Our flying club's workshop builds small camera drones for members, about 20 a year. They need a first-person-view quadcopter with 2.2 inch propellers, for freestyle flying and for filming close to people and furniture. Crashes are routine. A member should be able to replace the outer protection at the field with hand tools, without soldering.

The craft must use what the club stocks:
- three-cell packs of 11.1 V and 550 mAh, 62 x 22 x 18 mm, with XT30 plugs
- controller boards with M2 holes on a 25.5 mm square
- three-blade propellers, 56 mm across with a 1.5 mm bore
- 19 mm analog cameras with M2 side threads

Members own 2.4 GHz radios and 5.8 GHz analog goggles. A craft that goes down in long grass must have reported its position. A spotter must be able to read its heading by eye from 15 m. It flies in dry weather at 0 to 35 °C.

All parts of one craft, without battery, radio and goggles, should cost under 300 euros. The club won't pay for tooling.

| Need | Target or limit |
|---|---|
| Yearly volume | 20 |
| Payload | 50 g action camera, at up to 4 g |
| Flying mass with that camera | under 250 g, the limit of the lightest drone class |
| Full thrust with that camera | at least twice the weight |
| Hover on one pack, without that camera | 2.4 min |
| Width over everything | 165 mm, the pocket of the club's case |
| View of the pilot's camera | level to 35° up, set by hand |
| Propeller tips | enclosed all round, seen from the side |

# The design

**Thrust first**

The class limit of 250 g less the 50 g camera leaves 200 g for the craft. I aim at 175 g. My sum comes out higher: 108 g of bought units, and with the printed pieces, wire, inserts and remaining screws an estimated 186 g. With the camera that is 236 g, or 2.3 N. Each rotor then hovers at 0.58 N, and twice the weight asks 1.16 N of it. I plan on 1.4 N at full throttle and 1.5 N as the peak load on the structure.

For a 56 mm propeller I estimate 7.7 mN m of torque per newton of thrust:

- hover without the camera: 3.5 mN m
- hover with it: 4.5 mN m
- peak: 11.6 mN m

An 1104 motor of 7200 rpm/V gives 1.33 mN m per ampere. That is 6.6 mN m lasting at 5 A and 13.3 mN m for short peaks at 10 A, so all three cases fit. Full thrust needs about 48,000 rpm. At 4500 rpm/V the motor would reach only 50,000 rpm unloaded, with almost nothing left for voltage drop. At 7200 it reaches 80,000. No gearing is needed. Each propeller sits on the 1.5 mm shaft, which runs in two ball bearings.

**Where the propellers go**

With the motors 35 mm from both centre lines, the tips sweep to within 7 mm of the middle. A body that takes a 19 mm camera, its spacers and stout walls is 29.5 mm wide. If body and propellers shared a level, the motors would have to move out almost 10 mm a side, and the craft would be about 168 mm wide over its wings. If the body stood above upright motors, it would sit some 15 mm higher.

So I hang the motors under the frame, with the propellers below them as pushers. Thrust then presses each hub onto its bell, and the two propeller screws carry torque only. The price is that the inner blade tips pass over the battery's edges by almost 4 mm and blow on them.

This gives three layers: canopy on top, frame with motors in the middle, and a flat guard level with the propellers, with the battery beneath it.

**Frame and guard as two pieces**

A single print would save screws, but one cracked ring would mean moving four motors and resoldering twelve leads. I split them.

The frame is an X with arms 10 mm wide and 5.6 mm thick. Thrust hardly loads it: 1.5 N on a 30 mm lever over a section modulus of 52 mm³ is 0.9 MPa. The motor screws set the thickness. A 2.5 mm counterbore leaves 3.1 mm under the head, so an M2 x 5 screw gets 1.9 mm of the motor's 2 mm thread. Cut carbon plate would be stiffer, but the deck and pegs would become extra pieces. I print the frame flat in ASA, so that the layers run along the arms. Arms and lugs come to whole layers of 0.28 mm.

The guard's rings have a 60 mm bore, which leaves 2 mm at the tips. It carries posts above, and a saddle and legs below, so a filament print would need support under one set or the other. Powder-printed PA12 needs none. Neither piece needs a tool, which at 20 a year is what the cost aim asks.

**Keeping the rings centred**

Four forked posts hold the guard 11.5 mm under the frame. Their 2.4 mm pegs enter sockets in the frame. One socket is round at 2.8 mm, and the diagonal one is a slot that points at it. The other two are 3.4 mm wide and only back them up in a crash, so scatter between the two prints doesn't jam the fit. The locating pegs have 0.2 mm of play a side and the screws 0.3 mm, so a sideways knock reaches the pegs first. If all that play is used up, a ring shifts by about 0.6 mm, and 1.4 mm remains at the tips before print scatter and the motors' own play in their screw holes.

Four M2 x 20 screws clamp the frame onto the posts. Each runs into an insert in the guard, with a nut jammed against it from below. The controller board hangs between the two pieces on rubber grommets. Sleeves of 3 and 2 mm leave 6.5 mm for a 7.5 mm grommet, so each is squeezed by 1 mm, and they alone carry the board.

**Canopy, view and roof**

The canopy is also PA12. Two pegs locate it, and four M2 x 10 screws clamp it from below, reached through the rings.

The camera tilts between the cheeks on two M2 screws. At 0.03 N m each screw pulls about 75 N. With friction of 0.2 at a 1.9 mm radius, the two sides hold about 57 N mm. The camera weighs 4.5 g, and its weight on a lever of a few millimetres is under 1 N mm. Friction is enough, and a tilt servo would only add mass.

The lid is a sprung PETG arch over the hatch, bolted by a sliding lock that a thumb draws back.

**Being seen and found**

A swept wing on each flank and two tail fins show the heading. The wings are pink PLA against a white body, and thumb nuts hold them so that they change quickly. PLA softens in a hot car. That stays open: the wings have to change to ASA, like the frame, unless the club rules out leaving a craft there.

The satellite module with its compass sits on the right-hand brace, 26 mm from a motor's axis. The magnets there may disturb the compass, which is to be tested. A small regulator board is to make the module's 5 V from the controller's 9 V output: 4 V at 50 mA is 0.2 W of heat, and no thin signal wire carries the battery rail. The model has only its bare board and socket, so the regulator itself has still to be chosen and drawn. A ferrite ring sits on its lead.

**Current and wiring**

Four motors at 2.7 A make about 11 A in a hover. The speed controllers draw less than that from the pack, so I count on the safe side. At full throttle without a cap I expect 33 A, and 41 A for moments while they speed up. A 30 A blade fuse carries 110 % and those short peaks, and guards the 18 AWG wires and the XT30 against a short circuit. The XT30's 30 A is a rating for short spells, and 33 A goes over it. The packs fix that plug, so I cap the throttle in the controller's settings. With the craft tied down out of reach and a full pack on it, the workshop lowers the motors' output limit until the board's current sensor shows no more than 30 A at full throttle. That leaves 4 x 1.4 N x 30/33 = 5.1 N. How warm the plugs get then, and the motors at 7.5 A against their lasting 5 A, and both while the motors speed up, has to be measured.

The motor leads are soldered under the board, since no plug this small bears 10 A, and clips hold them under the arms. Signal leads plug in at their units, and no two plugs are alike. Both battery wires are tied to the guard, so a pull doesn't reach the solder pads and the minus wire can't wander into a propeller.

**Order of work**

1. Motors go under the frame.
2. The canopy is filled on the bench and screwed on.
3. With the frame upside down, sleeves, board and grommets rest in one another's seats, and the motor and battery wires are soldered.
4. The guard goes on with its wings, then screws and jam nuts.
5. The battery lead is tied to the guard, and satellite module, lid and lock follow. Propellers and battery come last.

To change a guard, take out the battery, slide off the lock and lift off the lid, cut two cable ties, and undo four nuts and four screws. The front and rear screws are reached through the canopy, and the ferrite, which hangs on its wires, is pushed aside from the right-hand one. The workshop sets the spare guard's inserts before it hands the guard out, and the spare takes over the wings. The posts' forks open upward, so the motor leads stay where they are. The USB socket takes its plug through the saddle, with the battery out.

**Check against the brief**

No craft goes out to a member before its throttle cap is set. Flights with the action camera have to wait for a second lid.

- Mass: 236 g with the camera by my sum, which leaves under 14 g for the mount on the second lid. A finished craft has to be weighed with that lid.
- Payload: missed. The rotors lift it, but the model has only the plain lid, without a camera mount. For the second lid the club has to name its camera. Then I have to work out a seat that holds 2 N at the camera's height, and show that the sprung arch and its lock bear the tilting load.
- Thrust: 5.1 N at the capped throttle against 2.3 N is 2.2 times. That is about a tenth over the need, on estimates. To be tested, with the cap set.
- Hover: 80 % of 0.55 Ah at 11 A is 0.04 h, or 2.4 min, counted on the safe side. That just reaches the target, so it has to be flown. With the action camera the same count gives about 1.7 min, as power grows faster than weight.
- Width: met, 148 mm over the wing tips against 165 mm.
- View: met, level to 50° up, where 35° is asked.
- Propeller tips: met from the side, as they turn 0.8 to 2.1 mm below the top of closed rings 4 mm high. From above and below the discs are open to fingers. Each craft goes out with the printed instruction to fly it beyond arm's reach of people, disarm it before anyone touches it, and pull the XT30 before work on it. The club has yet to say whether that is close enough for filming people; if not, the guard needs grilles over and under the discs, and mass and thrust new sums.
- Stocked parts: met for the 62 x 22 x 18 mm pack with its XT30 and the 19 mm camera with M2 threads. The board's 25.5 mm square and the propellers' 56 mm and 1.5 mm bore fit, but the grommets need 3 mm holes round their M2 screws, and the propeller screws need two M2 holes 5 mm apart in the hub. Both are to be checked on stocked parts.
- Radios and goggles: the bands match, at 2.4 and 5.8 GHz. The receiver has to be chosen for the protocol of the members' radios.
- Guard change at the field: met, with hand tools and no soldering, as the spare comes with its inserts set.
- Position report, heading read from 15 m, crashes and the temperature range: to be tested, the position report once the satellite module's regulator is chosen and drawn.
- Cost: not costed. All parts have to be priced against the 300 euros before release. Printing without tools, one board for all control and a single small circuit of our own serve it.

design.py (build123d, millimetres) builds the pieces and their assembly, and ends with product, the parts list, where each made piece names the folder of its shop programs. Its other words: bodies: what moves as one, the first standing still; joins: how the copies of a body hold; joints: a tree, each at 0 in the pose drawn; holds_by: the pair that keeps a setting, or hand, or load; cables: drawn only; order: each copy with the way it comes from, and how far; show: about six seconds of the product at work; along: threaded on before the wire is fixed; in_place: wound, tied or threaded where it sits; carries: the load of its use; yearly: how many are made in a year; spec: the ratings, loads, sizes and flows of such a product; turn: leaves its place by turning; drives: what moves each axis; tools: tool points with their payload; balances: it walks, flies, swims or balances. Part 1 of 3:

FILE: design.py
"""Printed 2.2 inch pusher cinewhoop. The nose points to -y, and the craft's left is +x."""

import math

from build123d import *


# ---------------------------------------------------------------- screws, all M2
M2, M2_PITCH, M2_CLEAR, M2_CBORE = 2, 0.4, 2.4, 4.4  # ISO 273 medium; drawn to 0.03 N m, under 15 MPa on the plastic
M2_COARSE = 2.6  # ISO 273 coarse, where pegs locate two prints and the screws only clamp them
HEAD_D, HEAD_H, SOCKET_AF = 3.8, 2, 1.5  # ISO 4762
BUTTON_D, BUTTON_H, BUTTON_AF = 3.5, 1.3, 1.3
NUT_AF, NUT_H = 4, 1.6  # ISO 4032
INSERT_D, INSERT_L = 3, 3  # heat-set insert at the size of its hole, without its 3.6 knurl
NUT_DRIVER_D = 6.2  # room for a 4 mm nut driver
STACK_SCREW, CANOPY_SCREW, CAMERA_SCREW, WING_SCREW, MOTOR_SCREW, PROP_SCREW = 20, 10, 8, 10, 5, 6
LEAD_IN = 0.3
FIT = 0.2  # play between printed faces
PEG_FLOAT = 0.3  # further play each way at the far pegs, for the scatter between two prints
PLUG_GRIP = 0.04
CATCH_GRIP, CATCH_LAND = 0.2, 0.4  # a spring hook is drawn so far into the edge that it grips
TRAILING_EDGE = 1.2  # of wings and fins

# ---------------------------------------------------------------- battery and board stack
BATTERY_W, BATTERY_L, BATTERY_H = 22, 62, 18
STRAP_W, STRAP_T, STRAP_LAP = 10, 1.5, (11, 5)  # 130 long: it laps the left side, the bottom and part of the right
BATTERY_R, BATTERY_PLAY = 1.5, 0.5
SADDLE_H = 9  # the strap passes under the tips of the stack screws
BOARD_HOLES = 25.5  # whoop pattern, turned 45 degrees
STACK_R = BOARD_HOLES / math.sqrt(2)
STACK_GAP = 11.5  # from the guard to the frame, set by the guard's posts
BOARD_W, BOARD_T, BOARD_HOLE_D = 33, 1.5, 3
GROMMET_D, GROMMET_H, GROMMET_EDGE = 4.5, 7.5, 0.55  # free; the sleeves squeeze it by 1
SLEEVE_D, LOW_SLEEVE, HIGH_SLEEVE = 5.8, 2, 3  # what each takes up of the gap
SLEEVE_CUP, SLEEVE_SEAT, SLEEVE_NOSE = 0.4, 0.4, 0.8  # a cup centres the grommet; the high sleeve's 90 degree nose sits in a countersink
PAD_H, PHASE_PAD, PHASE_PAD_R, PHASE_PITCH = 0.3, (3, 1.4), 14.8, 1.8  # solder pads
SIGNAL_ROWS, SIGNAL_PITCH, SIGNAL_PAD = ((5.3, 7), (8.7, 10)), 1.25, (0.9, 1.8)  # y and number of pads
LAMP_PADS = [(3.2 + k * SIGNAL_PITCH, -13.6) for k in range(3)]
USB, USB_Y = (6.5, 9, 3.2), -10.2  # upright USB-C receptacle under the board
CAP_D, CAP_L, CAP_START, CAP_SIDE, CAP_DROP = 6.3, 11, 21, 6.9, 2.55  # along the rear left arm, against its lower edge
CAP_PITCH, CAP_LEG = 2.5, (1.5, 0.6)  # the legs are cropped
TAPE_T, CAP_TAPE = 0.4, (24.8, 28.2)

# ---------------------------------------------------------------- plugs: no two are alike
SH_PITCH, SH_SOCKET = 1, (2.9, 4.25)  # JST SH: thickness and depth of a socket
LAMP_WAYS, RECEIVER_WAYS, VTX_WAYS, GPS_WAYS, REGULATOR_WAYS = 3, 4, 5, 6, 7
CAMERA_SOCKET, CAMERA_PITCH = (5.6, 3.2, 4.2), 1.25  # three ways
SOCKET_WALL, SOCKET_FLOOR, PLUG_OUT, PLUG_COLLAR = 0.45, 1, 1.7, 0.8  # a finger nail goes under the collar

# ---------------------------------------------------------------- frame
MOTOR_XY = 35
MOTOR_R = MOTOR_XY * math.sqrt(2)
PAD_D, PAD_T, PAD_CBORE_DEPTH, PAD_BORE, PAD_SLOT = 17, 5.6, 2.5, 3.6, 1.8
MOTOR_PCD = 9
ARM_W, ARM_CHAMFER, ARM_BLEND = 10, 0.7, 3
BRACE_W, BRACE_T, BRACE_CHAMFER = 5.2, 3.6, 1
LUG_T, LUG_R, LUG_BLEND = 2.8, 4.2, 3
DECK_W, DECK_L, DECK_T = 27, 52, 6.4
CANOPY_SCREWS = (20.4, 45.6)  # they come out through the rings
PEG_D, PEG_H, PEGS = 3, 1.6, [(8.5, -14), (-8.5, 14)]  # they locate the canopy, in a hole and a slot
WIRE_HOLE, WIRE_HOLE_Y = (13, 7, 1.5), 7  # passes the plugs one by one
CLIP_R, CLIP_L, CLIP_T, CLIP_PLAY = 34.5, 4, 0.9, 0.15
CLIP_CATCH = (0.7, 45, 1.7)  # barb, lead-in and length: a stiff clip can't be stretched over the arm, so it is open on top
CLIP_CHANNEL = (4.4, 1.3, 0.6)  # width, depth and flare: it pinches the three leads

# ---------------------------------------------------------------- guard
RING_BORE, RING_W, RING_T, RING_CHAMFER = 60, 4.5, 4, (2.6, 3.2)
RING_FREE = {1: (-25, 106), -1: (-25, 160)}  # rear and front rings: from and to, degrees from straight outward
RING_R = RING_BORE / 2 + RING_W
WEB_END, BRIDGE_BLEND = 42.5, 8
BRIDGE_X, BRIDGE_W = 64, 4.8
TAIL_BRIDGE_Y, TAIL_BRIDGE_W = 63, 4.5
LEAD_RIB_W = 5  # the battery lead is tied to it
ANCHOR_XY, ANCHOR_YAW = (-3.5, 43), 30  # the minus wire is tied to a small bridge on the rear web
ANCHOR_L, ANCHOR_H, ANCHOR_EYE = 6, 3, (3, 1.5)  # as wide as the wire; the eye passes a cable tie
WEB_HOLE_R, WEB_HOLE = 24, (4.6, 5.6, 2.2)
POST_R, POST_SPAN = 17.3, (-5, 8.5)  # inner face, and from and to across the arm
POST_FORK, POST_SILL = 5.4, 2.2  # the motor's leads pass through
POST_PEGS, POST_PEG_D = (17.2, 35.6), 2.4  # they locate the frame, and keep a knock off the screws
SADDLE_L, SADDLE_R, SADDLE_VENT = 43, 3, (16, 7, 2)  # the front vent passes a USB-C plug of 12.35 x 6.5
TUNNEL_W, TUNNEL_H, TUNNEL_FLOOR = STRAP_W + 1, 2.2, 1.4
STOP_W, STOP_ROOT, STOP_TIP, STOP_LAP = 8, 6, 2.4, 4  # the battery's front end lies against it
CRADLE_T, CRADLE_Y, CRADLE_L, CRADLE_DROP, CRADLE_LEAD = 2.2, 11.5, 7, 18, (0.8, 1.5)
SADDLE_W = BATTERY_W + 2 * (BATTERY_PLAY + CRADLE_T)
LEG_X, LEG_T, LEG_ROOT, LEG_GUSSET, LEG_FOOT_R = 63.5, 2.5, 1, 3, 2
LEG_TOP, LEG_FOOT = (-7, 11), (-8, 7)  # y from and to; the feet stand level with the strap
WING_SCREWS = [(-3.5, -12.5), (3, -19)]  # y and z from the guard's top

# ---------------------------------------------------------------- heights above the floor
BATTERY_Z = 2 * STRAP_T
GUARD_Z = BATTERY_Z + BATTERY_H + SADDLE_H  # top face
FRAME_Z = GUARD_Z + STACK_GAP  # underside
BOARD_MIDDLE = (GUARD_Z + LOW_SLEEVE + FRAME_Z - HIGH_SLEEVE) / 2
BOARD_Z = BOARD_MIDDLE - BOARD_T / 2
BOARD_TOP = BOARD_Z + BOARD_T
CANOPY_Z = FRAME_Z + DECK_T  # underside

# ---------------------------------------------------------------- wings
WING_BASE_T, WING_BOSS_D, WING_BOSS_L = 2.4, 4.5, 4
WING_NOSE = (2.9, -7.6, -4.3)  # leading edge of the root, from the leg's outer face and the guard's top
WING_FOOT_RIM, WING_FOOT_R = 4, 1.2
WING_INCIDENCE, WING_LEAN = 22, 16
WING_SECTIONS = [(-1.5, -0.5, 27, 3.6), (13, 20.5, 13.5, 2.8), (15, 24, 10, 2.4), (16, 27.5, 5.5, 1.8)]  # span, sweep, chord, thickness
GRIP_D, GRIP_H, GRIP_RIBS, GRIP_FLUTE, GRIP_FLUTE_PCD = 7, 3.6, 8, 1.2, 7.3

# ---------------------------------------------------------------- canopy, from its underside
CANOPY_W, CANOPY_H, WALL, FLOOR_T, ROOF_T, EDGE = 29.5, 23, 2.75, 3, 2, 1
INNER_W = CANOPY_W - 2 * WALL
NOSE_Y, NOSE_H, KNEE, BROW_Y, NAPE_Y, WALL_END, DECK_END, BAR_END = -56.5, 1.5, (-49.5, 14.5), -40, 19.5, 30.5, 46.5, 51
ROOF_FRONT, HATCH = -39, (-29.5, 9.5)
CHIN_END, FLOOR_START, FLOOR_GAP_W, CHIN_RECESS_W, TAIL_RECESS_W, RECESS = -47.5, -27, 20, 15.4, 19.4, 0.6
BOSS_D, BOSS_H = 6.4, 5.6
SLOT_CENTRE, SLOT_R, SLOT_W, SLOT_ANGLES, PIVOT_ANGLE = (-27, 3.3), 16.8, 2.8, (126, 171), 152
SPARE_PIVOT = (-32.5, 10.2)
WINDOW_R, FLOOR_CORNER_R, BAR_R = 1.4, 0.8, 1
WINDOW = [(-26, 4.6), (-18, 4.6), (-18, 14), (-26, 14)]
VENT, VENT_W = ((-10, 6.2), (-8.5, 13)), 3.2
TRIANGLE = [(4.5, 3), (21.5, 3), (13.5, 18.5)]
COAX_SLOT_Y, COAX_SLOT = 36.8, (13.4, 4.6)
TAIL_VENT_W, TAIL_VENT_Y = 20.6, 42.6
FIN_ROOT = (12.7, 29.5, 16.8, 4.2, 4)  # x, leading edge, chord, thickness, toe-out
FIN_TIP, FIN_H = (26.8, 43, 10, 2.8, 4), 21
TUBE_Y, TUBE_LEAN, TUBE_D, TUBE_BORE, TUBE_L, TUBE_WINDOW = 29.6, 20, 9.6, 6.6, 10.6, (5.4, 7)
TUBE_ROOT, TUBE_EDGE_R = 2.5, 0.5
MOUNT_Y, MOUNT_SLOT, MOUNT_RIB, MOUNT_H, MOUNT_GAP = -1.2, 11.6, 1.6, 10, 1  # module mounts
MOUNT_LIP_T, MOUNT_LIP_W = 1, 1
LOCK_GROOVE_Y, LOCK_GROOVE = 13.2, (2.8, 0.9)

# ---------------------------------------------------------------- lid and cable lock, from the canopy's top
LID_W, LID_ENDS, LID_T, LID_RISE = 23.6, (-31.7, 11.7), 1.3, 4.4
LID_HEEL, HOOK_ROOT, HOOK_T = 0.8, 1.4, 1.4
TONGUE_LAP, TONGUE_T, TONGUE_TIP = 3, 1.2, (0.45, 1.15)  # under the front bridge; top and bottom of its tip
HOOK_CATCH = (0.7, 30, 4.2)  # barb, lead-in and length
LOCK_W, LOCK_ENDS, LOCK_H = 18, (10.3, 21.5), 3.2
DIMPLE_MOUTH, DIMPLE_FLOOR, DIMPLE_DEPTH = (12, 7, 2.5), (9, 4, 1.5), 0.6
LOCK_JAW, LOCK_JAW_TIP, LOCK_PLAY, LOCK_LEAD, LOCK_NOSE_GAP = 1, 10.6, 0.25, (1, 0.3), 2
LOCK_BARB, LOCK_LAND, LOCK_RAMPS = 0.75, 0.25, (35, 30)  # degrees, going on and coming off
BOLT_LAP, BOLT_TIP_W = 3, 5  # the jaw's tip passes through the lid's hook
LOCK_SLIDE = NAPE_Y + FIT + LEAD_IN - LOCK_JAW_TIP  # slid back so far, the lock lifts off

# ---------------------------------------------------------------- motor 1104, down from its mounting face
MOTOR_D, MOTOR_H = 14.2, 10
BASE_D, BASE_T, TUBE_OD = 13.2, 2, 5
STATOR_D, STATOR_H, STATOR_TOP, TEETH, TOOTH_W, YOKE_D, SHOE_T = 11, 4, 3.2, 9, 1, 6, 0.5
END_TURN, POLES, AIR_GAP, BELL_WALL, BELL_TOP, BELL_CAP_T = 0.75, 12, 0.2, 0.5, 2.9, 1.7
PROP_SEAT_D, PROP_SEAT_H = 8, 0.7  # keeps the tips of the propeller's screws 1 from the winding
PROP_FACE = MOTOR_H + PROP_SEAT_H
SHAFT_D, SHAFT_OUT, SHAFT_BACK = 1.5, 4.1, 1
BEARING_D, BEARING_H, BEARING_SPLIT, BEARING_TOP = 4, 2, 2.6, 0.8  # 681X
BEARING_DEPTHS = (BEARING_TOP, STATOR_TOP + STATOR_H - BEARING_H)
WASHER_T, CLIP_GROOVE_D, CLIP_RING_T = 0.2, 1.1, 0.3

# ---------------------------------------------------------------- propeller 2218, down from the bell
PROP_D, PROP_BLADES, HUB_D, HUB_H, PROP_PCD = 56, 3, 8.6, 4.3, 5
BLADE = [  # radius, trailing edge, leading edge, blade angle, thickness
    (3, -1.4, 2.2, 38, 1.2), (6.5, -0.4, 4.3, 36, 1), (10.5, 0, 6.8, 29, 0.9), (15, 0, 8.5, 24, 0.8),
    (20, -1, 7.2, 20, 0.7), (24, -1.8, 5, 17, 0.6), (28, -2.4, 2.3, 15, 0.5)]
ROTORS = {  # side, end, sense seen from above, angle of the first blade
    "front left": (1, -1, -1, -37), "rear left": (1, 1, 1, 55),
    "rear right": (-1, 1, -1, 163), "front right": (-1, -1, 1, 213)}

# ---------------------------------------------------------------- camera, about its pivot
CAMERA_W, CAMERA_BODY, EAR_D, EAR_T = 19, (3.5, 9), 5, 3
LENS_FRONT, LENS_D, LENS_HOOD_L, LENS_THREAD_D, LENS_HOLDER_D, LENS_HOLDER_FRONT = 8, 9, 3, 7.5, 9.8, 2.2
LENS_GLASS_D, LENS_CUP = 4, 0.8
CAMERA_TILT = 35
CAMERA_SOCKET_OUT, CAMERA_SOCKET_Z = 1.6, 4
CAMERA_SLEEVE_D, OUTER_SLEEVE = 5, 0.7
INNER_SLEEVE = (INNER_W - CAMERA_W) / 2
PIVOT_Y = SLOT_CENTRE[0] + SLOT_R * math.cos(math.radians(PIVOT_ANGLE))
PIVOT_Z = CANOPY_Z + SLOT_CENTRE[1] + SLOT_R * math.sin(math.radians(PIVOT_ANGLE))

# ---------------------------------------------------------------- radios, satellite module, lamp, battery lead
VTX, VTX_Y, FOAM_T = (16, 19, 1), -6.2, 1
VTX_SOCKET_Y, VTX_COAX, RECEIVER_COAX = -7.3, (-5, 7.3), (-3, 2.6)
MODULE_W, MODULE_H, MODULE_T, MODULE_R = 11, 18, 1, 0.5  # receiver and regulator board
REGULATOR_HOLE = 0.6
REGULATOR_PADS = {"+5V": (3.9, -1.8), "GND": (-3.9, -1.8), "TX": (-3.9, 0.9), "RX": (-1.3, 0.9), "SCL": (1.3, 0.9), "SDA": (3.9, 0.9)}  # the module's lead
MODULE_MOUTH = MODULE_H / 2 - 0.8  # of the socket at the top edge
MODULE_X = INNER_W / 2 - MOUNT_GAP
WHIP = [(3.1, 15.5), (2.3, 19.5), (1.4, 23.5)]  # radius, up to this length along the tube
WHIP_FOOT, WHIP_TIP = 2, (1.1, 13)  # a quarter wave at 5.8 GHz
T_BODY, T_Y, T_SPAN, T_WIRE_D, T_STEM = (15.4, 4.8, 4.4), 48.6, 50, 1.3, (6, 5.5)
T_DIMPLE, T_DIMPLE_Y = (1, 0.4), -1  # diameter and depth
TIE_X, TIE_W = 9, 2.2
GPS_W, GPS_H, GPS_PATCH, GPS_X, GPS_Y = 18, 8, 15.4, -33.8, 8.6
GPS_TRAY_W, GPS_TRAY_T = 16, 0.9
GPS_CATCH = (0.5, 30, 2)  # barb, lead-in and length; jaws and tray bend together, and press with about 5 N at 10 MPa
GPS_PEG_D, GPS_PEG_H = 2, 0.8  # keeps the stiff mount from sliding along its brace
GPS_SOCKET_Y, GPS_SOCKET_Z = -3.5, 1.4
GPS_PLUG, GPS_PLUG_IN, CRIMP_L = (3.6, 7, 1.8), 3, 2
GPS_Z = FRAME_Z + BRACE_T + GPS_TRAY_T
FERRITE_D, FERRITE_BORE, FERRITE_H, FERRITE_X, FERRITE_Y, FERRITE_TURNS = 14, 9, 5, -19.7, 7.5, 3
FERRITE_Z = FRAME_Z + 13.4
TIGHT_LOOP, LOOSE_LOOP = (3.3, 2.2), (3.6, 2.9)  # half axes of a turn of wire
FERRITE_PASSES, FERRITE_STEP, GROUND_WIRE = (-122, -14, 28, 70), 7, 1  # degrees round the ring
LAMP, LAMP_END, BAND_W, BAND_T = (20.6, 1.6, 3), 3.6, 8.8, 0.5
LAMP_TAB, LAMP_SOCKET_X = (2.4, 0.4, 1.8), 7.6  # the socket lies under the chin
LEAD_D, WIRE_D, PHASE_D, COAX_D = 2.3, 0.8, 1.4, 1.15  # 18 AWG, 30 AWG and 24 AWG in silicone, coaxial
LEAD_START, LEAD_YAW, LEAD_ROLL, FUSE_HOLDER = (2.1, 47.5), 8, -4, (5.6, 21, 6.6)
FUSE_FRONT_W, FUSE_L, FUSE_TAIL, WRAP_SHIFT = 10.8, 13.5, 5, -1.7  # round a low-profile mini blade fuse, 10.9 x 8.7 x 3.8
LEAD_TIE_Y, LEAD_TIE_W, LEAD_TIE_T, LEAD_TIE_HEAD = 8.5, 2.5, 1, (4, 4.5, 3)
FUSE_R = 1.8
WRAP_D, WRAP_RUN, WRAP_R, WRAP_RETURN, LEAD_GAP = 8.8, 10, 9.5, 15, 3.6
BALANCE, BALANCE_PITCH, LEAD_EXIT = (12.3, 4.1, 7.5), 2.5, 7.8  # JST XH
XT30, XT30_NOSE, XT30_PITCH = (10.2, 8, 5.2), 5, 5

UP = (Align.CENTER, Align.CENTER, Align.MIN)
DOWN = (Align.CENTER, Align.CENTER, Align.MAX)


def polar(radius, angle):
    return radius * math.cos(math.radians(angle)), radius * math.sin(math.radians(angle))


def turned(x, y, z, angle=0):
    return Location((x, y, z), (0, 0, angle))


def aerofoil(plane, chord, thickness):
    """A printable section, from its round nose at the plane's origin along x to a blunt tail."""
    with BuildSketch(plane) as section:
        with BuildLine():
            nose = 0.7 * thickness
            EllipticalCenterArc((nose, 0), nose, thickness / 2, start_angle=90, arc_size=180)
            Polyline((nose, -thickness / 2), (chord, -TRAILING_EDGE / 2), (chord, TRAILING_EDGE / 2), (nose, thickness / 2))
        make_face()
    return section.sketch.face()


def peg_seats(near, far, peg_d):
    """A round seat for the near peg, and for the far one a slot that points at it."""
    with BuildSketch(mode=Mode.PRIVATE) as seats:
        with Locations(near):
            Circle(peg_d / 2 + FIT)
        with Locations(far):
            SlotCenterToCenter(2 * PEG_FLOAT, peg_d + 2 * FIT, rotation=math.degrees(math.atan2(far[1] - near[1], far[0] - near[0])))
    return seats.sketch


def chamfered_bar(width, height, edge):
    """Corners of a bar's section that stands on y = 0 and has its upper edges chamfered."""
    half = [(width / 2, 0), (width / 2, height - edge), (width / 2 - edge, height)]
    return half + [(-x, y) for x, y in half[::-1]]


def catch(barb, lead, length):
    """Corners of a spring hook, out and up from the edge that it grips: a 45 degree ramp that pulls the piece home, a land and a lead-in."""
    crest = CATCH_GRIP - barb
    land = crest - CATCH_LAND
    return [(-CATCH_GRIP / 2, CATCH_GRIP / 2), (-barb, crest), (-barb, land), ((length + land) * math.tan(math.radians(lead)) - barb, -length)]


def bolt_outline(play=0, back=0):
    """Corners of the lock's bolt in plan; its flanks run at 45 degrees, so that it prints on end."""
    tip, root = HATCH[1] - BOLT_LAP - play, LOCK_JAW_TIP
    half = [(BOLT_TIP_W / 2 + play / 2, tip + back), (BOLT_TIP_W / 2 + play / 2 + root - tip, root + back)]
    return half + [(-x, y) for x, y in half[::-1]]


# ================================================================ printed pieces
def make_frame():
    """X frame with four motor pads, two braces and the lugs of the board stack; origin under its centre."""
    pads = GridLocations(2 * MOTOR_XY, 2 * MOTOR_XY, 2, 2).locations
    with BuildPart() as frame:
        with BuildSketch() as cross:
            for turn in (45, -45):
                Rectangle(2 * MOTOR_R, ARM_W, rotation=turn)
            with Locations(*pads):
                Circle(PAD_D / 2)
            fillet(cross.vertices().filter_by(lambda v: abs(abs(abs(v.X) - abs(v.Y)) - ARM_W / math.sqrt(2)) < 0.01 and MOTOR_R / 2 < math.hypot(v.X, v.Y) < MOTOR_R), ARM_BLEND)
        extrude(amount=PAD_T)
        chamfer(frame.faces().sort_by(Axis.Z)[-1].edges(), ARM_CHAMFER)
        with BuildSketch(Plane.XZ):
            with GridLocations(2 * MOTOR_XY, 0, 2, 1):
                Polygon(*chamfered_bar(BRACE_W, BRACE_T, BRACE_CHAMFER), align=None)
        extrude(amount=MOTOR_XY, both=True)
        with BuildSketch() as lugs:
            lug_w = BOARD_HOLES + 2 * LUG_R
            RectangleRounded(lug_w, lug_w, LUG_R, rotation=45)
            for turn in (45, -45):
                Rectangle(MOTOR_R, ARM_W, rotation=turn)
            fillet(lugs.vertices().filter_by(lambda v: abs(math.hypot(v.X, v.Y) - math.hypot(lug_w, ARM_W) / 2) < 0.01), LUG_BLEND)
        extrude(amount=LUG_T)
        with BuildSketch():
            RectangleRounded(DECK_W, DECK_L, BOSS_D / 2)
        extrude(amount=DECK_T)
        with Locations(*[(x, y, DECK_T) for x, y in PEGS]):
            Cylinder(PEG_D / 2, PEG_H, align=UP)
        chamfer(frame.edges().group_by(Axis.Z)[-1], LEAD_IN)
        with Locations((-MOTOR_XY, GPS_Y, BRACE_T)):
            Cylinder(GPS_PEG_D / 2, GPS_PEG_H, align=UP)
        # motor screws: M2 on a 9 mm circle, round a hole that clears the shaft's end
        with BuildSketch(Plane.XY.offset(PAD_T)):
            with Locations(*pads):
                Rectangle(MOTOR_PCD, PAD_SLOT)
                Rectangle(PAD_SLOT, MOTOR_PCD)
                with PolarLocations(MOTOR_PCD / 2, 4):
                    Circle(M2_CBORE / 2)
        extrude(amount=-PAD_CBORE_DEPTH, mode=Mode.SUBTRACT)
        with Locations(*pads):
            Hole(PAD_BORE / 2)
            with PolarLocations(MOTOR_PCD / 2, 4):
                Hole(M2_CLEAR / 2)
        # sockets of the guard's pegs: those on one diagonal locate it, the wider two on the other back them up in a crash
        peg_x, peg_y = POST_PEGS[0] / 2, POST_PEGS[1] / 2
        with BuildSketch():
            add(peg_seats((peg_x, -peg_y), (-peg_x, peg_y), POST_PEG_D))
            with Locations((peg_x, peg_y), (-peg_x, -peg_y)):
                Circle(POST_PEG_D / 2 + FIT + PEG_FLOAT)
        extrude(amount=PEG_H + 2 * FIT, mode=Mode.SUBTRACT)
        chamfer(frame.edges(Select.LAST).group_by(Axis.Z)[0], LEAD_IN)
        with PolarLocations(STACK_R, 4):  # seats of the high sleeves
            mouth = SLEEVE_D / 2 - SLEEVE_NOSE + SLEEVE_SEAT + FIT / 2  # the nose bears on the edges of the layers
            Cone(mouth, M2_COARSE / 2, mouth - M2_COARSE / 2, align=UP, mode=Mode.SUBTRACT)
        # stack screws from above, canopy screws from below
        with Locations((0, 0, DECK_T)):
            with PolarLocations(STACK_R, 4):
                CounterBoreHole(M2_COARSE / 2, M2_CBORE / 2, DECK_T - LUG_T)
        with GridLocations(*CANOPY_SCREWS, 2, 2):
            Hole(M2_COARSE / 2)
            Cylinder(M2_CBORE / 2, HEAD_H, align=UP, mode=Mode.SUBTRACT)
        with BuildSketch():
            with Locations((0, WIRE_HOLE_Y)):
                RectangleRounded(*WIRE_HOLE)
        extrude(amount=DECK_T, mode=Mode.SUBTRACT)
    return frame.part


def make_guard():
    """Four rings, their webs and bridges, four posts, a tie anchor, the battery saddle and two legs; origin in the centre of the top face."""
    rings = GridLocations(2 * MOTOR_XY, 2 * MOTOR_XY, 2, 2).locations
    rise = TAIL_BRIDGE_Y - MOTOR_XY
    sweep_r = (MOTOR_XY**2 + rise**2 - RING_R**2) / (2 * (RING_R - rise))  # the tail bridge runs tangent into both rings
    touch = sweep_r / (sweep_r + RING_R)
    touch_x, touch_y = MOTOR_XY * touch, TAIL_BRIDGE_Y + sweep_r - (rise + sweep_r) * touch
    with BuildPart() as guard:
        with BuildSketch() as plan:
            with Locations(*rings):
                Circle(RING_R)
            Rectangle(2 * WEB_END, 2 * WEB_END)
            with GridLocations(2 * BRIDGE_X - BRIDGE_W, 0, 2, 1):
                Rectangle(BRIDGE_W, 2 * MOTOR_XY)
            with BuildLine():
                ThreePointArc((-touch_x, touch_y), (0, TAIL_BRIDGE_Y), (touch_x, touch_y))
                Polyline((touch_x, touch_y), (touch_x, TAIL_BRIDGE_Y - TAIL_BRIDGE_W), (-touch_x, TAIL_BRIDGE_Y - TAIL_BRIDGE_W), (-touch_x, touch_y))
            make_face()
            with PolarLocations(WEB_END, 4):
                Circle(math.hypot(MOTOR_XY, WEB_END - MOTOR_XY) - RING_R + 0.05, mode=Mode.SUBTRACT)
            fillet(plan.vertices().filter_by(lambda v: abs(abs(v.X) - BRIDGE_X) < 0.01), BRIDGE_BLEND)
            with Locations(*rings):
                Circle(RING_BORE / 2, mode=Mode.SUBTRACT)
            with Locations((0, MOTOR_XY)):
                Rectangle(LEAD_RIB_W, rise - TAIL_BRIDGE_W / 2, align=(Align.CENTER, Align.MIN))
            with PolarLocations(WEB_HOLE_R, 4):
                RectangleRounded(*WEB_HOLE, mode=Mode.SUBTRACT)
        extrude(amount=-RING_T)
        # where a ring runs free, its outer wall slopes in toward the underside
        wide, high = RING_CHAMFER
        for side, end, _, _ in ROTORS.values():
            start, finish = RING_FREE[end]
            out = Vector(side * math.cos(math.radians(start)), end * math.sin(math.radians(start)), 0)
            centre = Vector(side * MOTOR_XY, end * MOTOR_XY, 0)
            with BuildSketch(Plane(centre, x_dir=out, z_dir=out.cross(Vector(0, 0, 1)))):
                Polygon((RING_R - wide, -RING_T), (RING_R + wide / 8, -RING_T), (RING_R + wide / 8, high * 9 / 8 - RING_T), align=None)
            revolve(axis=Axis(centre, (0, 0, side * end)), revolution_arc=finish - start, mode=Mode.SUBTRACT)
        # the stack screws clamp the frame onto four forked posts, so that the grommets carry the board alone
        with BuildSketch():
            with Locations(Rot(0, 0, 45) * Pos(POST_R, POST_SPAN[0])):
                Rectangle(RING_W, POST_SPAN[1] - POST_SPAN[0], align=Align.MIN)
            mirror(about=Plane.YZ)
            mirror(about=Plane.XZ)
            with Locations(*rings):
                Circle(RING_BORE / 2 + FIT, mode=Mode.SUBTRACT)
        extrude(amount=STACK_GAP)
        with Locations((0, 0, POST_SILL)):
            with PolarLocations(POST_R, 4, 45):
                Box(2 * RING_W, POST_FORK, STACK_GAP, align=UP, mode=Mode.SUBTRACT)
        with Locations((0, 0, STACK_GAP)):
            with GridLocations(*POST_PEGS, 2, 2):
                Cylinder(POST_PEG_D / 2, PEG_H, align=UP)
        chamfer(guard.edges().group_by(Axis.Z)[-1], LEAD_IN)
        with Locations(turned(*ANCHOR_XY, 0, ANCHOR_YAW)):  # tie anchor of the minus wire
            Box(LEAD_D, ANCHOR_L, ANCHOR_H, align=UP)
            Box(LEAD_D, *ANCHOR_EYE, align=UP, mode=Mode.SUBTRACT)
        # battery saddle with its strap tunnel, four cradle fingers and a front stop
        with BuildSketch(Plane.XY.offset(-RING_T)):
            RectangleRounded(SADDLE_W, SADDLE_L, SADDLE_R)
            with Locations(*rings):
                Circle(RING_BORE / 2 + FIT, mode=Mode.SUBTRACT)
        extrude(amount=RING_T - SADDLE_H)
        with BuildSketch(Plane.XZ.offset(-CRADLE_Y - CRADLE_L / 2), Plane.XZ.offset(CRADLE_Y - CRADLE_L / 2)):
            inner = BATTERY_W / 2 + BATTERY_PLAY
            Polygon((inner, -SADDLE_H), (inner, CRADLE_LEAD[1] - CRADLE_DROP), (inner + CRADLE_LEAD[0], -CRADLE_DROP), (inner + CRADLE_T, -CRADLE_DROP), (inner + CRADLE_T, -SADDLE_H), align=None)
            mirror(about=Plane.YZ)
        extrude(amount=CRADLE_L)
        with Locations((0, 0, TUNNEL_FLOOR - SADDLE_H)):
            Box(SADDLE_W, TUNNEL_W, TUNNEL_H, align=UP, mode=Mode.SUBTRACT)
        with GridLocations(SADDLE_W, 0, 2, 1):
            with Locations((0, 0, -SADDLE_H)):
                Box(SADDLE_W - BATTERY_W, TUNNEL_W, TUNNEL_FLOOR, align=UP, mode=Mode.SUBTRACT)
        with BuildSketch(Plane.YZ):
            face, foot = -BATTERY_L / 2, -SADDLE_H - STOP_LAP
            Polygon((face, -RING_T), (face - STOP_ROOT, -RING_T), (face - STOP_TIP, foot), (face - CRADLE_LEAD[0], foot), (face, foot + CRADLE_LEAD[0]), align=None)
        extrude(amount=STOP_W / 2, both=True)
        with BuildSketch(Plane.YZ.offset(LEG_X), Plane.YZ.offset(-LEG_X - LEG_T)) as leg:
            Polygon((LEG_TOP[0], -LEG_ROOT), (LEG_TOP[0], -GUARD_Z / 2), (LEG_FOOT[0], -GUARD_Z), (LEG_FOOT[1], -GUARD_Z), (LEG_TOP[1], -GUARD_Z / 2), (LEG_TOP[1], -LEG_ROOT), align=None)
            fillet(leg.vertices().group_by(Axis.Y)[0], LEG_FOOT_R)
            with Locations(*WING_SCREWS):
                Circle(M2_CLEAR / 2, mode=Mode.SUBTRACT)
        extrude(amount=LEG_T)
        with BuildSketch(Plane.XZ.offset(-LEG_TOP[1])):
            Polygon((LEG_X - LEG_GUSSET, -LEG_ROOT), (LEG_X - LEG_GUSSET, -RING_T), (LEG_X, -RING_T - LEG_GUSSET), (LEG_X, -LEG_ROOT), align=None)
            mirror(about=Plane.YZ)
        extrude(amount=LEG_TOP[1] - LEG_TOP[0])
        with BuildSketch():  # air for the board, and the way to its USB socket
            with GridLocations(0, 2 * abs(USB_Y), 1, 2):
                RectangleRounded(*SADDLE_VENT)
        extrude(amount=-SADDLE_H, mode=Mode.SUBTRACT)
        # inserts, and pockets in which the lock nuts are jammed against them from below
        with PolarLocations(STACK_R, 4):
            CounterSinkHole(INSERT_D / 2, INSERT_D / 2 + LEAD_IN, INSERT_L, 90)
        with BuildSketch(Plane.XY.offset(-INSERT_L)):
            with PolarLocations(STACK_R + NUT_DRIVER_D / 4, 4):
                SlotCenterToCenter(NUT_DRIVER_D / 2, NUT_DRIVER_D)
        extrude(amount=-SADDLE_H, mode=Mode.SUBTRACT)
    return guard.part


TUBE_PLANE = Plane(origin=(0, TUBE_Y, FLOOR_T), x_dir=(1, 0, 0), z_dir=(0, *polar(1, 90 - TUBE_LEAN)))


def make_canopy():
    """Open channel with camera cheeks, two roof bridges, tail deck, antenna tube and fins; origin under it, over the frame's centre."""
    with BuildPart() as canopy:
        with BuildSketch(Plane.YZ):
            Polygon((NOSE_Y, 0), (DECK_END, 0), (DECK_END, FLOOR_T), (WALL_END, FLOOR_T), (NAPE_Y, CANOPY_H), (BROW_Y, CANOPY_H), KNEE, (NOSE_Y, NOSE_H), align=None)
        extrude(amount=CANOPY_W / 2, both=True)
        chamfer(canopy.edges().filter_by(lambda e: abs(e.center().X) > CANOPY_W / 2 - 0.01 and e.center().Y < 0 and e.center().Z > 0), EDGE)
        with BuildSketch(Plane.YZ):
            under = CANOPY_H - ROOF_T
            Polygon((NOSE_Y, FLOOR_T), (WALL_END, FLOOR_T), (WALL_END, CANOPY_H), (NAPE_Y, CANOPY_H), (NAPE_Y, under), (HATCH[1], under), (HATCH[1], CANOPY_H),
                    (HATCH[0], CANOPY_H), (HATCH[0], under), (ROOF_FRONT, under), (ROOF_FRONT, CANOPY_H), (NOSE_Y, CANOPY_H), align=None)
        extrude(amount=INNER_W / 2, both=True, mode=Mode.SUBTRACT)
        # cheeks: camera slot, spare pivot, cable window, vent and triangle
        with BuildSketch(Plane.YZ) as openings:
            for corners in (WINDOW, TRIANGLE):
                Polygon(*corners, align=None)
            fillet(openings.vertices(), WINDOW_R)
            with BuildLine(mode=Mode.PRIVATE) as arc:
                CenterArc(SLOT_CENTRE, SLOT_R, SLOT_ANGLES[0], SLOT_ANGLES[1] - SLOT_ANGLES[0])
            SlotArc(arc.edge(), SLOT_W)
            middle = Vector(VENT[0]) / 2 + Vector(VENT[1]) / 2
            SlotCenterPoint(middle, VENT[1], VENT_W)
            with Locations(SPARE_PIVOT):
                Circle(M2_CLEAR / 2)
        extrude(amount=CANOPY_W, both=True, mode=Mode.SUBTRACT)
        # floor: the bar of the receiver's antenna, recesses, vents and wire ways
        with BuildSketch():
            with Locations((0, (DECK_END + BAR_END) / 2 - BAR_R)):
                RectangleRounded(INNER_W, BAR_END - DECK_END + 2 * BAR_R, BAR_R)
        extrude(amount=FLOOR_T)
        with BuildSketch(Plane.XY.offset(FLOOR_T)):
            with Locations((0, NOSE_Y)):
                Rectangle(CHIN_RECESS_W, CHIN_END - NOSE_Y, align=(Align.CENTER, Align.MIN))
            with Locations((0, NAPE_Y)):
                Rectangle(TAIL_RECESS_W, TAIL_VENT_Y + BAR_R - NAPE_Y, align=(Align.CENTER, Align.MIN))
                Rectangle(TUBE_WINDOW[0], TUBE_Y - NAPE_Y, align=(Align.CENTER, Align.MIN), mode=Mode.SUBTRACT)
        extrude(amount=-RECESS, mode=Mode.SUBTRACT)
        with BuildSketch():
            with Locations((0, (CHIN_END + FLOOR_START) / 2)):
                RectangleRounded(FLOOR_GAP_W, FLOOR_START - CHIN_END, FLOOR_CORNER_R)
            with Locations((0, WIRE_HOLE_Y)):
                RectangleRounded(*WIRE_HOLE)
            with Locations((0, COAX_SLOT_Y)):
                SlotOverall(*COAX_SLOT)
            add(peg_seats(*PEGS, PEG_D))
            with Locations((0, (TAIL_VENT_Y + DECK_END) / 2)):
                RectangleRounded(TAIL_VENT_W, DECK_END - TAIL_VENT_Y, FLOOR_CORNER_R)
        extrude(amount=FLOOR_T, mode=Mode.SUBTRACT)
        # the front and rear stack screws and their key pass through, so that guard and board come off under the canopy
        with GridLocations(0, 2 * STACK_R, 1, 2):
            Cylinder(M2_CBORE / 2, CANOPY_H, align=UP, mode=Mode.SUBTRACT)
        with BuildSketch(Plane.XY.offset(CANOPY_H)):  # the lock's bolt drops through the rear bridge
            Polygon(*bolt_outline(LEAD_IN, LOCK_SLIDE), align=None)
        extrude(amount=-ROOF_T, mode=Mode.SUBTRACT)
        # bosses for the inserts, which are set from above
        with GridLocations(*CANOPY_SCREWS, 2, 2):
            Cylinder(BOSS_D / 2, BOSS_H, align=UP)
            with Locations((0, 0, BOSS_H)):
                CounterBoreHole(M2_CLEAR / 2, INSERT_D / 2, INSERT_L, depth=BOSS_H)
                CounterSinkHole(M2_CLEAR / 2, INSERT_D / 2 + LEAD_IN, BOSS_H, 90)
        # module mounts: a pair of grooved ribs on each wall
        with BuildSketch(Plane.XY.offset(FLOOR_T)):
            depth = MOUNT_GAP + MODULE_T + 2 * FIT + MOUNT_LIP_T
            with Locations((INNER_W / 2, MOUNT_Y)):
                Rectangle(depth, MOUNT_SLOT + 2 * MOUNT_RIB, align=(Align.MAX, Align.CENTER))
                Rectangle(depth, MOUNT_SLOT - 2 * MOUNT_LIP_W, align=(Align.MAX, Align.CENTER), mode=Mode.SUBTRACT)
            with Locations((MODULE_X, MOUNT_Y)):
                Rectangle(MODULE_T + 2 * FIT, MOUNT_SLOT, align=(Align.MAX, Align.CENTER), mode=Mode.SUBTRACT)
            mirror(about=Plane.YZ)
        extrude(amount=MOUNT_H)
        with Locations((0, LOCK_GROOVE_Y, CANOPY_H)):
            Box(LOCK_W + 2 * FIT, *LOCK_GROOVE, align=DOWN, mode=Mode.SUBTRACT)
        # antenna tube, with a window for the coaxial lead
        with BuildSketch(TUBE_PLANE.offset(TUBE_L)):
            Circle(TUBE_D / 2)
        extrude(amount=-TUBE_L - TUBE_ROOT)
        split(bisect_by=Plane.XY, keep=Keep.TOP)
        fillet(canopy.edges().filter_by(GeomType.CIRCLE).filter_by(lambda e: abs(e.radius - TUBE_D / 2) < 0.01), TUBE_EDGE_R)
        with Locations(TUBE_PLANE.offset(TUBE_L)):
            CounterSinkHole(TUBE_BORE / 2, TUBE_BORE / 2 + LEAD_IN, TUBE_L - WHIP_FOOT, 90)
        with BuildSketch(Plane.XZ.offset(-TUBE_Y)):
            with Locations((0, FLOOR_T)):
                Rectangle(*TUBE_WINDOW, align=(Align.CENTER, Align.MIN))
        extrude(amount=TUBE_D, mode=Mode.SUBTRACT)
        for side in (1, -1):
            loft([aerofoil(Plane((side * x, y, z), x_dir=(*polar(1, 90 + side * toe), 0), z_dir=(0, 0, 1)), chord, thickness)
                  for (x, y, chord, thickness, toe), z in ((FIN_ROOT, FLOOR_T), (FIN_TIP, FIN_H))], ruled=True)
    return canopy.part


def make_lid():
    """Arch that is sprung between the roof bridges: its tongue goes under the front one, then a thumb on its rear end snaps the hook in. Origin on the canopy's top, over the frame's centre."""
    front, rear = LID_ENDS
    middle = (front + rear) / 2
    with BuildPart() as lid:
        with BuildSketch(Plane.YZ):
            with BuildLine():
                ThreePointArc((front, LID_T), (middle, LID_T + LID_RISE), (rear, LID_T))
                Polyline((rear, LID_T), (rear, 0), (HATCH[1] - FIT, 0), (HATCH[1] - FIT, LID_HEEL))
                ThreePointArc((HATCH[1] - FIT, LID_HEEL), (middle, LID_RISE), (HATCH[0] + FIT, LID_HEEL))
                Polyline((HATCH[0] + FIT, LID_HEEL), (HATCH[0] + FIT, 0), (front, 0), (front, LID_T))
            make_face()
            ramp, back = catch(*HOOK_CATCH), FIT + HOOK_T
            tongue = [ramp[0], (-CATCH_GRIP - FIT, -FIT), *[(-TONGUE_LAP, -z) for z in TONGUE_TIP], (0, -FIT - TONGUE_T), (back, -FIT - TONGUE_T)]
            for edge, way, end in ((HATCH[0], 1, tongue), (HATCH[1], -1, [*ramp, (back, -HOOK_CATCH[2])])):
                corners = [(FIT, ROOF_T + HOOK_ROOT), (FIT, ROOF_T / 2), *end, (back, ROOF_T + HOOK_ROOT)]
                Polygon(*[(edge + way * y, z - ROOF_T) for y, z in corners][::way], align=None)
        extrude(amount=LID_W / 2, both=True)
        with BuildSketch(Plane.XY.offset(FIT - ROOF_T - LOCK_PLAY)):  # the eye of the lock's bolt
            with Locations((0, HATCH[1])):
                Rectangle(BOLT_TIP_W + 2 * (BOLT_LAP + HOOK_CATCH[0] + FIT), 2 * BOLT_LAP)
        extrude(amount=-LOCK_JAW - 2 * FIT, mode=Mode.SUBTRACT)
    return lid.part

def make_cable_lock():
    """C clip that slides on the rear roof bridge and shoots a bolt through the lid's hook; a thumb in its dimple draws it back. Origin as the lid's."""
    nose, back = LOCK_ENDS
    lead_l, lead_h = LOCK_LEAD
    heel, jaw, tip = LID_ENDS[1] + FIT, -ROOF_T - LOCK_PLAY, HATCH[1] - BOLT_LAP
    ramp_on, ramp_off = (LOCK_BARB / math.tan(math.radians(angle)) for angle in LOCK_RAMPS)
    with BuildPart() as lock:
        with BuildSketch(Plane.YZ):
            Polygon((nose, LOCK_H), (nose, LOCK_NOSE_GAP), (heel, LID_T + FIT), (heel, 0), (heel + ramp_on, -LOCK_BARB), (heel + ramp_on + LOCK_LAND, -LOCK_BARB), (heel + ramp_on + LOCK_LAND + ramp_off, 0),
                    (NAPE_Y + FIT, 0), (NAPE_Y + FIT, jaw), (LOCK_JAW_TIP + lead_l, jaw), (LOCK_JAW_TIP, jaw - lead_h / 2), (LOCK_JAW_TIP, jaw - LOCK_JAW), (back, jaw - LOCK_JAW), (back, LOCK_H), align=None)
        extrude(amount=LOCK_W / 2, both=True)
        with BuildSketch(Plane.XY.offset(jaw)):
            Polygon(*bolt_outline(), align=None)
            with Locations((0, LOCK_JAW_TIP)):
                Rectangle(BOLT_TIP_W + 2 * (LOCK_JAW_TIP - tip), lead_l, align=(Align.CENTER, Align.MIN))
        extrude(amount=-LOCK_JAW)
        chamfer(lock.edges().filter_by(Axis.X).group_by(Axis.Y)[0], lead_h)
        for z, outline in ((LOCK_H, DIMPLE_MOUTH), (LOCK_H - DIMPLE_DEPTH, DIMPLE_FLOOR)):  # thumb dimple
            with BuildSketch(Plane.XY.offset(z)):
                with Locations((0, (nose + back) / 2)):
                    RectangleRounded(*outline)
        loft(mode=Mode.SUBTRACT)
    return lock.part


def make_left_wing():
    """Swept blade on a foot that is screwed to the leg; origin in the leg's outer face, level with the guard's top."""
    _, nose_y, nose_z = WING_NOSE
    along = Vector(0, *polar(1, -WING_INCIDENCE))
    span = Vector(0, *polar(1, 90 - WING_INCIDENCE)) * math.cos(math.radians(WING_LEAN)) + Vector(math.sin(math.radians(WING_LEAN)), 0, 0)
    nose = Vector(WING_NOSE)
    tail = nose + along * WING_SECTIONS[0][2]
    with BuildPart() as wing:
        with BuildSketch(Plane.YZ) as foot:
            (_, front_z), (rear_y, rear_z) = WING_SCREWS
            heel = rear_z - WING_FOOT_RIM
            Polygon((nose_y, nose_z), (nose_y, front_z - WING_FOOT_RIM / 2), (rear_y - WING_FOOT_RIM / 2, heel), (rear_y + WING_FOOT_RIM, heel), (tail.Y, tail.Z), align=None)
            fillet(foot.vertices(), WING_FOOT_R)
        extrude(amount=WING_BASE_T)
        loft([aerofoil(Plane(nose + span * rise + along * sweep_back, x_dir=along, z_dir=span), chord, thickness)
              for rise, sweep_back, chord, thickness in WING_SECTIONS], ruled=True)
        with BuildSketch(Plane.YZ):
            with Locations(*WING_SCREWS):
                Circle(WING_BOSS_D / 2)
        extrude(amount=WING_BOSS_L)
        with BuildSketch(Plane.YZ):
            with Locations(*WING_SCREWS):
                Circle(M2_CLEAR / 2)
        extrude(amount=WING_BOSS_L, mode=Mode.SUBTRACT)
    return wing.part


def make_right_wing():
    with BuildPart() as wing:
        add(mirror(make_left_wing(), Plane.YZ, mode=Mode.PRIVATE))
    return wing.part


def make_grip_nut():
    """Ribbed thumb nut; its insert is set from the outer face."""
    with BuildPart() as nut:
        with BuildSketch():
            Circle(GRIP_D / 2)
            with PolarLocations(GRIP_FLUTE_PCD / 2, GRIP_RIBS):
                Circle(GRIP_FLUTE / 2, mode=Mode.SUBTRACT)
        extrude(amount=GRIP_H)
        with Locations((0, 0, GRIP_H)):
            CounterBoreHole(M2_CLEAR / 2, INSERT_D / 2, INSERT_L)
            CounterSinkHole(M2_CLEAR / 2, INSERT_D / 2 + LEAD_IN, counter_sink_angle=90)
    return nut.part


def sleeve(diameter, length, bore=M2_CLEAR):
    with BuildPart() as tube:
        Cylinder(diameter / 2, length, align=UP)
        Hole(bore / 2)
    return tube.part


def board_sleeve(length, bore=M2_CLEAR):
    """Spacer with a cup for the grommet's end; the length runs to the cup's floor."""
    floor_r = GROMMET_D / 2 - GROMMET_EDGE
    with BuildPart() as spacer:
        add(sleeve(SLEEVE_D, length + SLEEVE_CUP, bore))
        with Locations((0, 0, length)):
            Cone(floor_r, floor_r + SLEEVE_CUP, SLEEVE_CUP, align=UP, mode=Mode.SUBTRACT)
    return spacer.part


def make_low_board_sleeve():
    return board_sleeve(LOW_SLEEVE)


def make_high_board_sleeve():
    with BuildPart() as spacer:
        add(board_sleeve(HIGH_SLEEVE + SLEEVE_SEAT, M2_COARSE))  # the frame centres it, so it takes the frame's hole
        chamfer(spacer.edges().group_by(Axis.Z)[0].sort_by(SortBy.RADIUS)[-1], SLEEVE_NOSE)
    return spacer.part


def make_inner_camera_sleeve():
    return sleeve(CAMERA_SLEEVE_D, INNER_SLEEVE)


def make_outer_camera_sleeve():
    return sleeve(CAMERA_SLEEVE_D, OUTER_SLEEVE)


def make_cable_mount():
    """Clip that springs round an arm from below, grips its chamfers and carries the motor's leads; origin in the arm's underside, x along the arm."""
    way_w, way_h, flare = CLIP_CHANNEL
    jaw, edge = ARM_W / 2 + CLIP_PLAY, PAD_T - ARM_CHAMFER
    outside = [(0, -way_h - CLIP_T), (way_w / 2 + flare, -way_h - CLIP_T), (way_w / 2 + 2 * flare, -CLIP_T), (jaw + CLIP_T, -CLIP_T), (jaw + CLIP_T, edge + CLIP_CATCH[2])]
    hook = [(ARM_W / 2 + x, edge - z) for x, z in catch(*CLIP_CATCH)[::-1]]
    with BuildPart() as clip:
        with BuildSketch(Plane.YZ):
            Polygon(*outside, *hook, (jaw, edge - CLIP_T), (jaw, 0), (way_w / 2 + flare, 0), (way_w / 2, -way_h), (0, -way_h), align=None)
            mirror(about=Plane.YZ)
        extrude(amount=CLIP_L / 2, both=True)
    return clip.part


def make_satellite_mount():
    """Tray with two jaws that spring round the brace from above and pull it down onto the brace's top; origin in the brace's underside."""
    half, top = BRACE_W / 2 + CLIP_PLAY, BRACE_T + GPS_TRAY_T
    jaw = [(0, BRACE_T), (half, BRACE_T), (half, BRACE_T / 3), *[(BRACE_W / 2 + x, z) for x, z in catch(*GPS_CATCH)], (half + CLIP_T, -GPS_CATCH[2]), (half + CLIP_T, top), (0, top)]
    with BuildPart() as mount:
        with BuildSketch(Plane.XZ):
            Polygon(*jaw, align=None)
            mirror(about=Plane.YZ)
        extrude(amount=GPS_W / 2, both=True)
        with Locations((GPS_X + MOTOR_XY, 0, BRACE_T)):
            Box(GPS_TRAY_W, GPS_W, GPS_TRAY_T, align=UP)
        Hole(GPS_PEG_D / 2 + FIT)
    return mount.part


def make_regulator_board():
    """Bare board of the satellite module's 5 V supply, which also passes its four signals on."""
    with BuildPart() as board:
        with BuildSketch():
            RectangleRounded(MODULE_W, MODULE_H, MODULE_R)
            with Locations(*REGULATOR_PADS.values()):
                Circle(REGULATOR_HOLE / 2, mode=Mode.SUBTRACT)
        extrude(amount=MODULE_T)
    return board.part


# ================================================================ bought: motor
def make_motor_base():
    with BuildPart() as base:
        with BuildSketch():
            Circle(BASE_D / 2)
            with PolarLocations(BASE_D / 2 + 0.3, 4, 45):
                Circle(2.6, mode=Mode.SUBTRACT)
            with PolarLocations(MOTOR_PCD / 2, 4):
                Circle(M2 / 2, mode=Mode.SUBTRACT)
        extrude(amount=-BASE_T)
        Cylinder(YOKE_D / 2, STATOR_TOP, align=DOWN)
        Cylinder(TUBE_OD / 2, STATOR_TOP + STATOR_H, align=DOWN)
        CounterBoreHole(BEARING_D / 2 - 0.4, BEARING_D / 2, BEARING_TOP + BEARING_H)
        with Locations((0, 0, -BEARING_DEPTHS[1])):
            Cylinder(BEARING_D / 2, BEARING_H, align=DOWN, mode=Mode.SUBTRACT)
    return base.part


def make_motor_stator():
    with BuildPart() as stator:
        with BuildSketch(Plane.XY.offset(-STATOR_TOP)):
            Circle(STATOR_D / 2)
            Circle(STATOR_D / 2 - SHOE_T, mode=Mode.SUBTRACT)
            with PolarLocations(STATOR_D / 2, TEETH, 180 / TEETH):
                Rectangle(2, 0.8, mode=Mode.SUBTRACT)
            with PolarLocations(0, TEETH):
                Rectangle(STATOR_D / 2 - SHOE_T / 2, TOOTH_W, align=(Align.MIN, Align.CENTER))
            Circle(YOKE_D / 2)
            Circle(TUBE_OD / 2, mode=Mode.SUBTRACT)
        extrude(amount=-STATOR_H)
    return stator.part


def make_motor_winding():
    """Nine coils and the ring of wires that links them."""
    inner, outer, middle = YOKE_D / 2 + 0.1, STATOR_D / 2 - SHOE_T - 0.25, -STATOR_TOP - STATOR_H / 2
    with BuildPart(mode=Mode.PRIVATE) as coil:
        for radius, width in ((inner, 2), (outer, 3)):
            with BuildSketch(Plane.YZ.offset(radius)):
                with Locations((0, middle)):
                    RectangleRounded(width, STATOR_H + 2 * END_TURN, 0.9)
        loft()
        with Locations((0, 0, middle)):
            Box(STATOR_D, TOOTH_W, STATOR_H, mode=Mode.SUBTRACT)
    with BuildPart() as winding:
        with PolarLocations(0, TEETH):
            add(coil.part)
        with BuildSketch(Plane.XY.offset(-STATOR_TOP + 0.1)):
            Circle(inner + 0.7)
            Circle(inner + 0.2, mode=Mode.SUBTRACT)
        extrude(amount=0.4)
    return winding.part


def ring(outside, bore, height):
    with BuildPart() as part:
        Cylinder(outside / 2, height, align=DOWN)
        Hole(bore / 2)
    return part.part


def make_bearing_outer_ring():
    return ring(BEARING_D, BEARING_SPLIT + 0.1, BEARING_H)


def make_bearing_inner_ring():
    return ring(BEARING_SPLIT, SHAFT_D, BEARING_H)


def make_motor_washer():
    return ring(BEARING_SPLIT, SHAFT_D, WASHER_T)


def make_motor_clip():
    with BuildPart() as clip:
        add(ring(BEARING_SPLIT + 0.3, CLIP_GROOVE_D, CLIP_RING_T))
        Box(BEARING_D, CLIP_GROOVE_D - 0.2, 1, align=(Align.MIN, Align.CENTER, Align.CENTER), mode=Mode.SUBTRACT)
    return clip.part


def make_motor_shaft():
    with BuildPart() as shaft:
        with Locations((0, 0, SHAFT_BACK)):
            Cylinder(SHAFT_D / 2, SHAFT_BACK + PROP_FACE + SHAFT_OUT, align=DOWN)
        chamfer(shaft.edges().filter_by(GeomType.CIRCLE), 0.15)
        with Locations((0, 0, WASHER_T + CLIP_RING_T - BEARING_TOP)):
            add(ring(BEARING_D, CLIP_GROOVE_D, CLIP_RING_T), mode=Mode.SUBTRACT)
    return shaft.part


def make_motor_flux_ring():
    with BuildPart() as flux:
        with Locations((0, 0, -BELL_TOP)):
            add(ring(MOTOR_D, MOTOR_D - 2 * BELL_WALL, MOTOR_H - BELL_CAP_T - BELL_TOP))
    return flux.part


def make_motor_magnet():
    with BuildPart() as magnet:
        with BuildSketch(Plane.XZ):
            with Locations((STATOR_D / 2 + AIR_GAP, -STATOR_TOP)):
                Rectangle((MOTOR_D - STATOR_D) / 2 - BELL_WALL - AIR_GAP, STATOR_H, align=(Align.MIN, Align.MAX))
        revolve(axis=Axis.Z, revolution_arc=0.8 * 360 / POLES)
    return magnet.part


def make_motor_bell():
    """Cap with cooling windows, the propeller's seat and its two threads, and a boss that bears on the lower bearing."""
    top = BELL_CAP_T - MOTOR_H
    with BuildPart() as bell:
        with Locations((0, 0, top)):
            Cylinder(MOTOR_D / 2, BELL_CAP_T, align=DOWN)
        chamfer(bell.edges().sort_by(Axis.Z)[0], 0.9)
        with Locations((0, 0, -MOTOR_H)):
            Cylinder(PROP_SEAT_D / 2, PROP_SEAT_H, align=DOWN)
        with Locations((0, 0, -STATOR_TOP - STATOR_H)):
            Cylinder(BEARING_SPLIT / 2, MOTOR_H - BELL_CAP_T - STATOR_TOP - STATOR_H, align=DOWN)
        Hole(SHAFT_D / 2)
        with PolarLocations(PROP_PCD / 2, 2, 90):
            Hole(M2 / 2)
        with BuildSketch(Plane.XY.offset(top)):
            with PolarLocations(5.1, 6):
                SlotOverall(3.6, 1.6, rotation=90)
        extrude(amount=-BELL_CAP_T, mode=Mode.SUBTRACT)
    return bell.part


def propeller(sense):
    """Three blades on a hub with a 1.5 bore and two screw holes; origin in the face that meets the bell."""
    with BuildPart(mode=Mode.PRIVATE) as blade:
        for radius, trailing, leading, angle, thickness in BLADE:
            with BuildSketch(Plane.YZ.offset(radius)):
                with Locations((sense * (trailing + leading) / 2, -HUB_H / 2 - 0.1)):
                    Ellipse((leading - trailing) / 2 / math.cos(math.radians(angle)), thickness / 2, rotation=sense * angle)
        loft()
        Cylinder(PROP_D / 2 - 0.05, 4 * HUB_H, rotation=(0, 0, 180), mode=Mode.INTERSECT)
    with BuildPart() as prop:
        Cylinder(HUB_D / 2, HUB_H, align=DOWN, rotation=(0, 0, 70))
        with PolarLocations(0, PROP_BLADES):
            add(blade.part)
        CounterSinkHole(SHAFT_D / 2, SHAFT_D / 2 + 0.2, counter_sink_angle=90)
        with PolarLocations(PROP_PCD / 2, 2, 90):
            Hole(M2 / 2 + 0.05)
    return prop.part


def make_propeller_ccw():
    return propeller(1)


def make_propeller_cw():
    return propeller(-1)


# ================================================================ bought: fasteners
def cap_screw(length):
    with BuildPart() as screw:
        Cylinder(HEAD_D / 2, HEAD_H, align=UP)
        Cylinder(M2 / 2, length, align=DOWN)
        chamfer(screw.edges().sort_by(Axis.Z)[0::len(screw.edges()) - 1], 0.2)
        with BuildSketch(Plane.XY.offset(HEAD_H)):
            RegularPolygon(SOCKET_AF / 2, 6, major_radius=False)
        extrude(amount=-1.1, mode=Mode.SUBTRACT)
    return screw.part


def button_screw(length):
    with BuildPart() as screw:
        with BuildSketch(Plane.XZ):
            with BuildLine():
                Polyline((1, BUTTON_H), (0, BUTTON_H), (0, -length), (M2 / 2 - 0.2, -length), (M2 / 2, 0.2 - length), (M2 / 2, 0), (BUTTON_D / 2, 0), (BUTTON_D / 2, 0.3))
                RadiusArc((BUTTON_D / 2, 0.3), (1, BUTTON_H), -1.8)
            make_face()
        revolve(axis=Axis.Z)
        with BuildSketch(Plane.XY.offset(BUTTON_H)):
            RegularPolygon(BUTTON_AF / 2, 6, major_radius=False)
        extrude(amount=-0.9, mode=Mode.SUBTRACT)
    return screw.part


def make_lock_nut():
    with BuildPart() as nut:
        with BuildSketch():
            RegularPolygon(NUT_AF / 2, 6, major_radius=False)
            Circle(M2 / 2, mode=Mode.SUBTRACT)
        extrude(amount=NUT_H)
    return nut.part


def make_insert():
    return ring(INSERT_D, M2, INSERT_L)


def make_grommet():
    """At its free length; origin in its middle."""
    with BuildPart() as grommet:
        Cylinder(GROMMET_D / 2, GROMMET_H)
        chamfer(grommet.edges().filter_by(GeomType.CIRCLE), GROMMET_EDGE)
        Hole(M2 / 2)
        with Locations((0, 0, BOARD_T / 2)):
            add(ring(GROMMET_D + 1, BOARD_HOLE_D, BOARD_T), mode=Mode.SUBTRACT)
    return grommet.part


# ================================================================ bought: electrics
BATTERY_PADS = [(side * 5.2, 15.4) for side in (1, -1)]  # plus and minus, plated through
SIGNAL_PADS = [[((k - (count - 1) / 2) * SIGNAL_PITCH, y) for k in range(count)] for y, count in SIGNAL_ROWS]
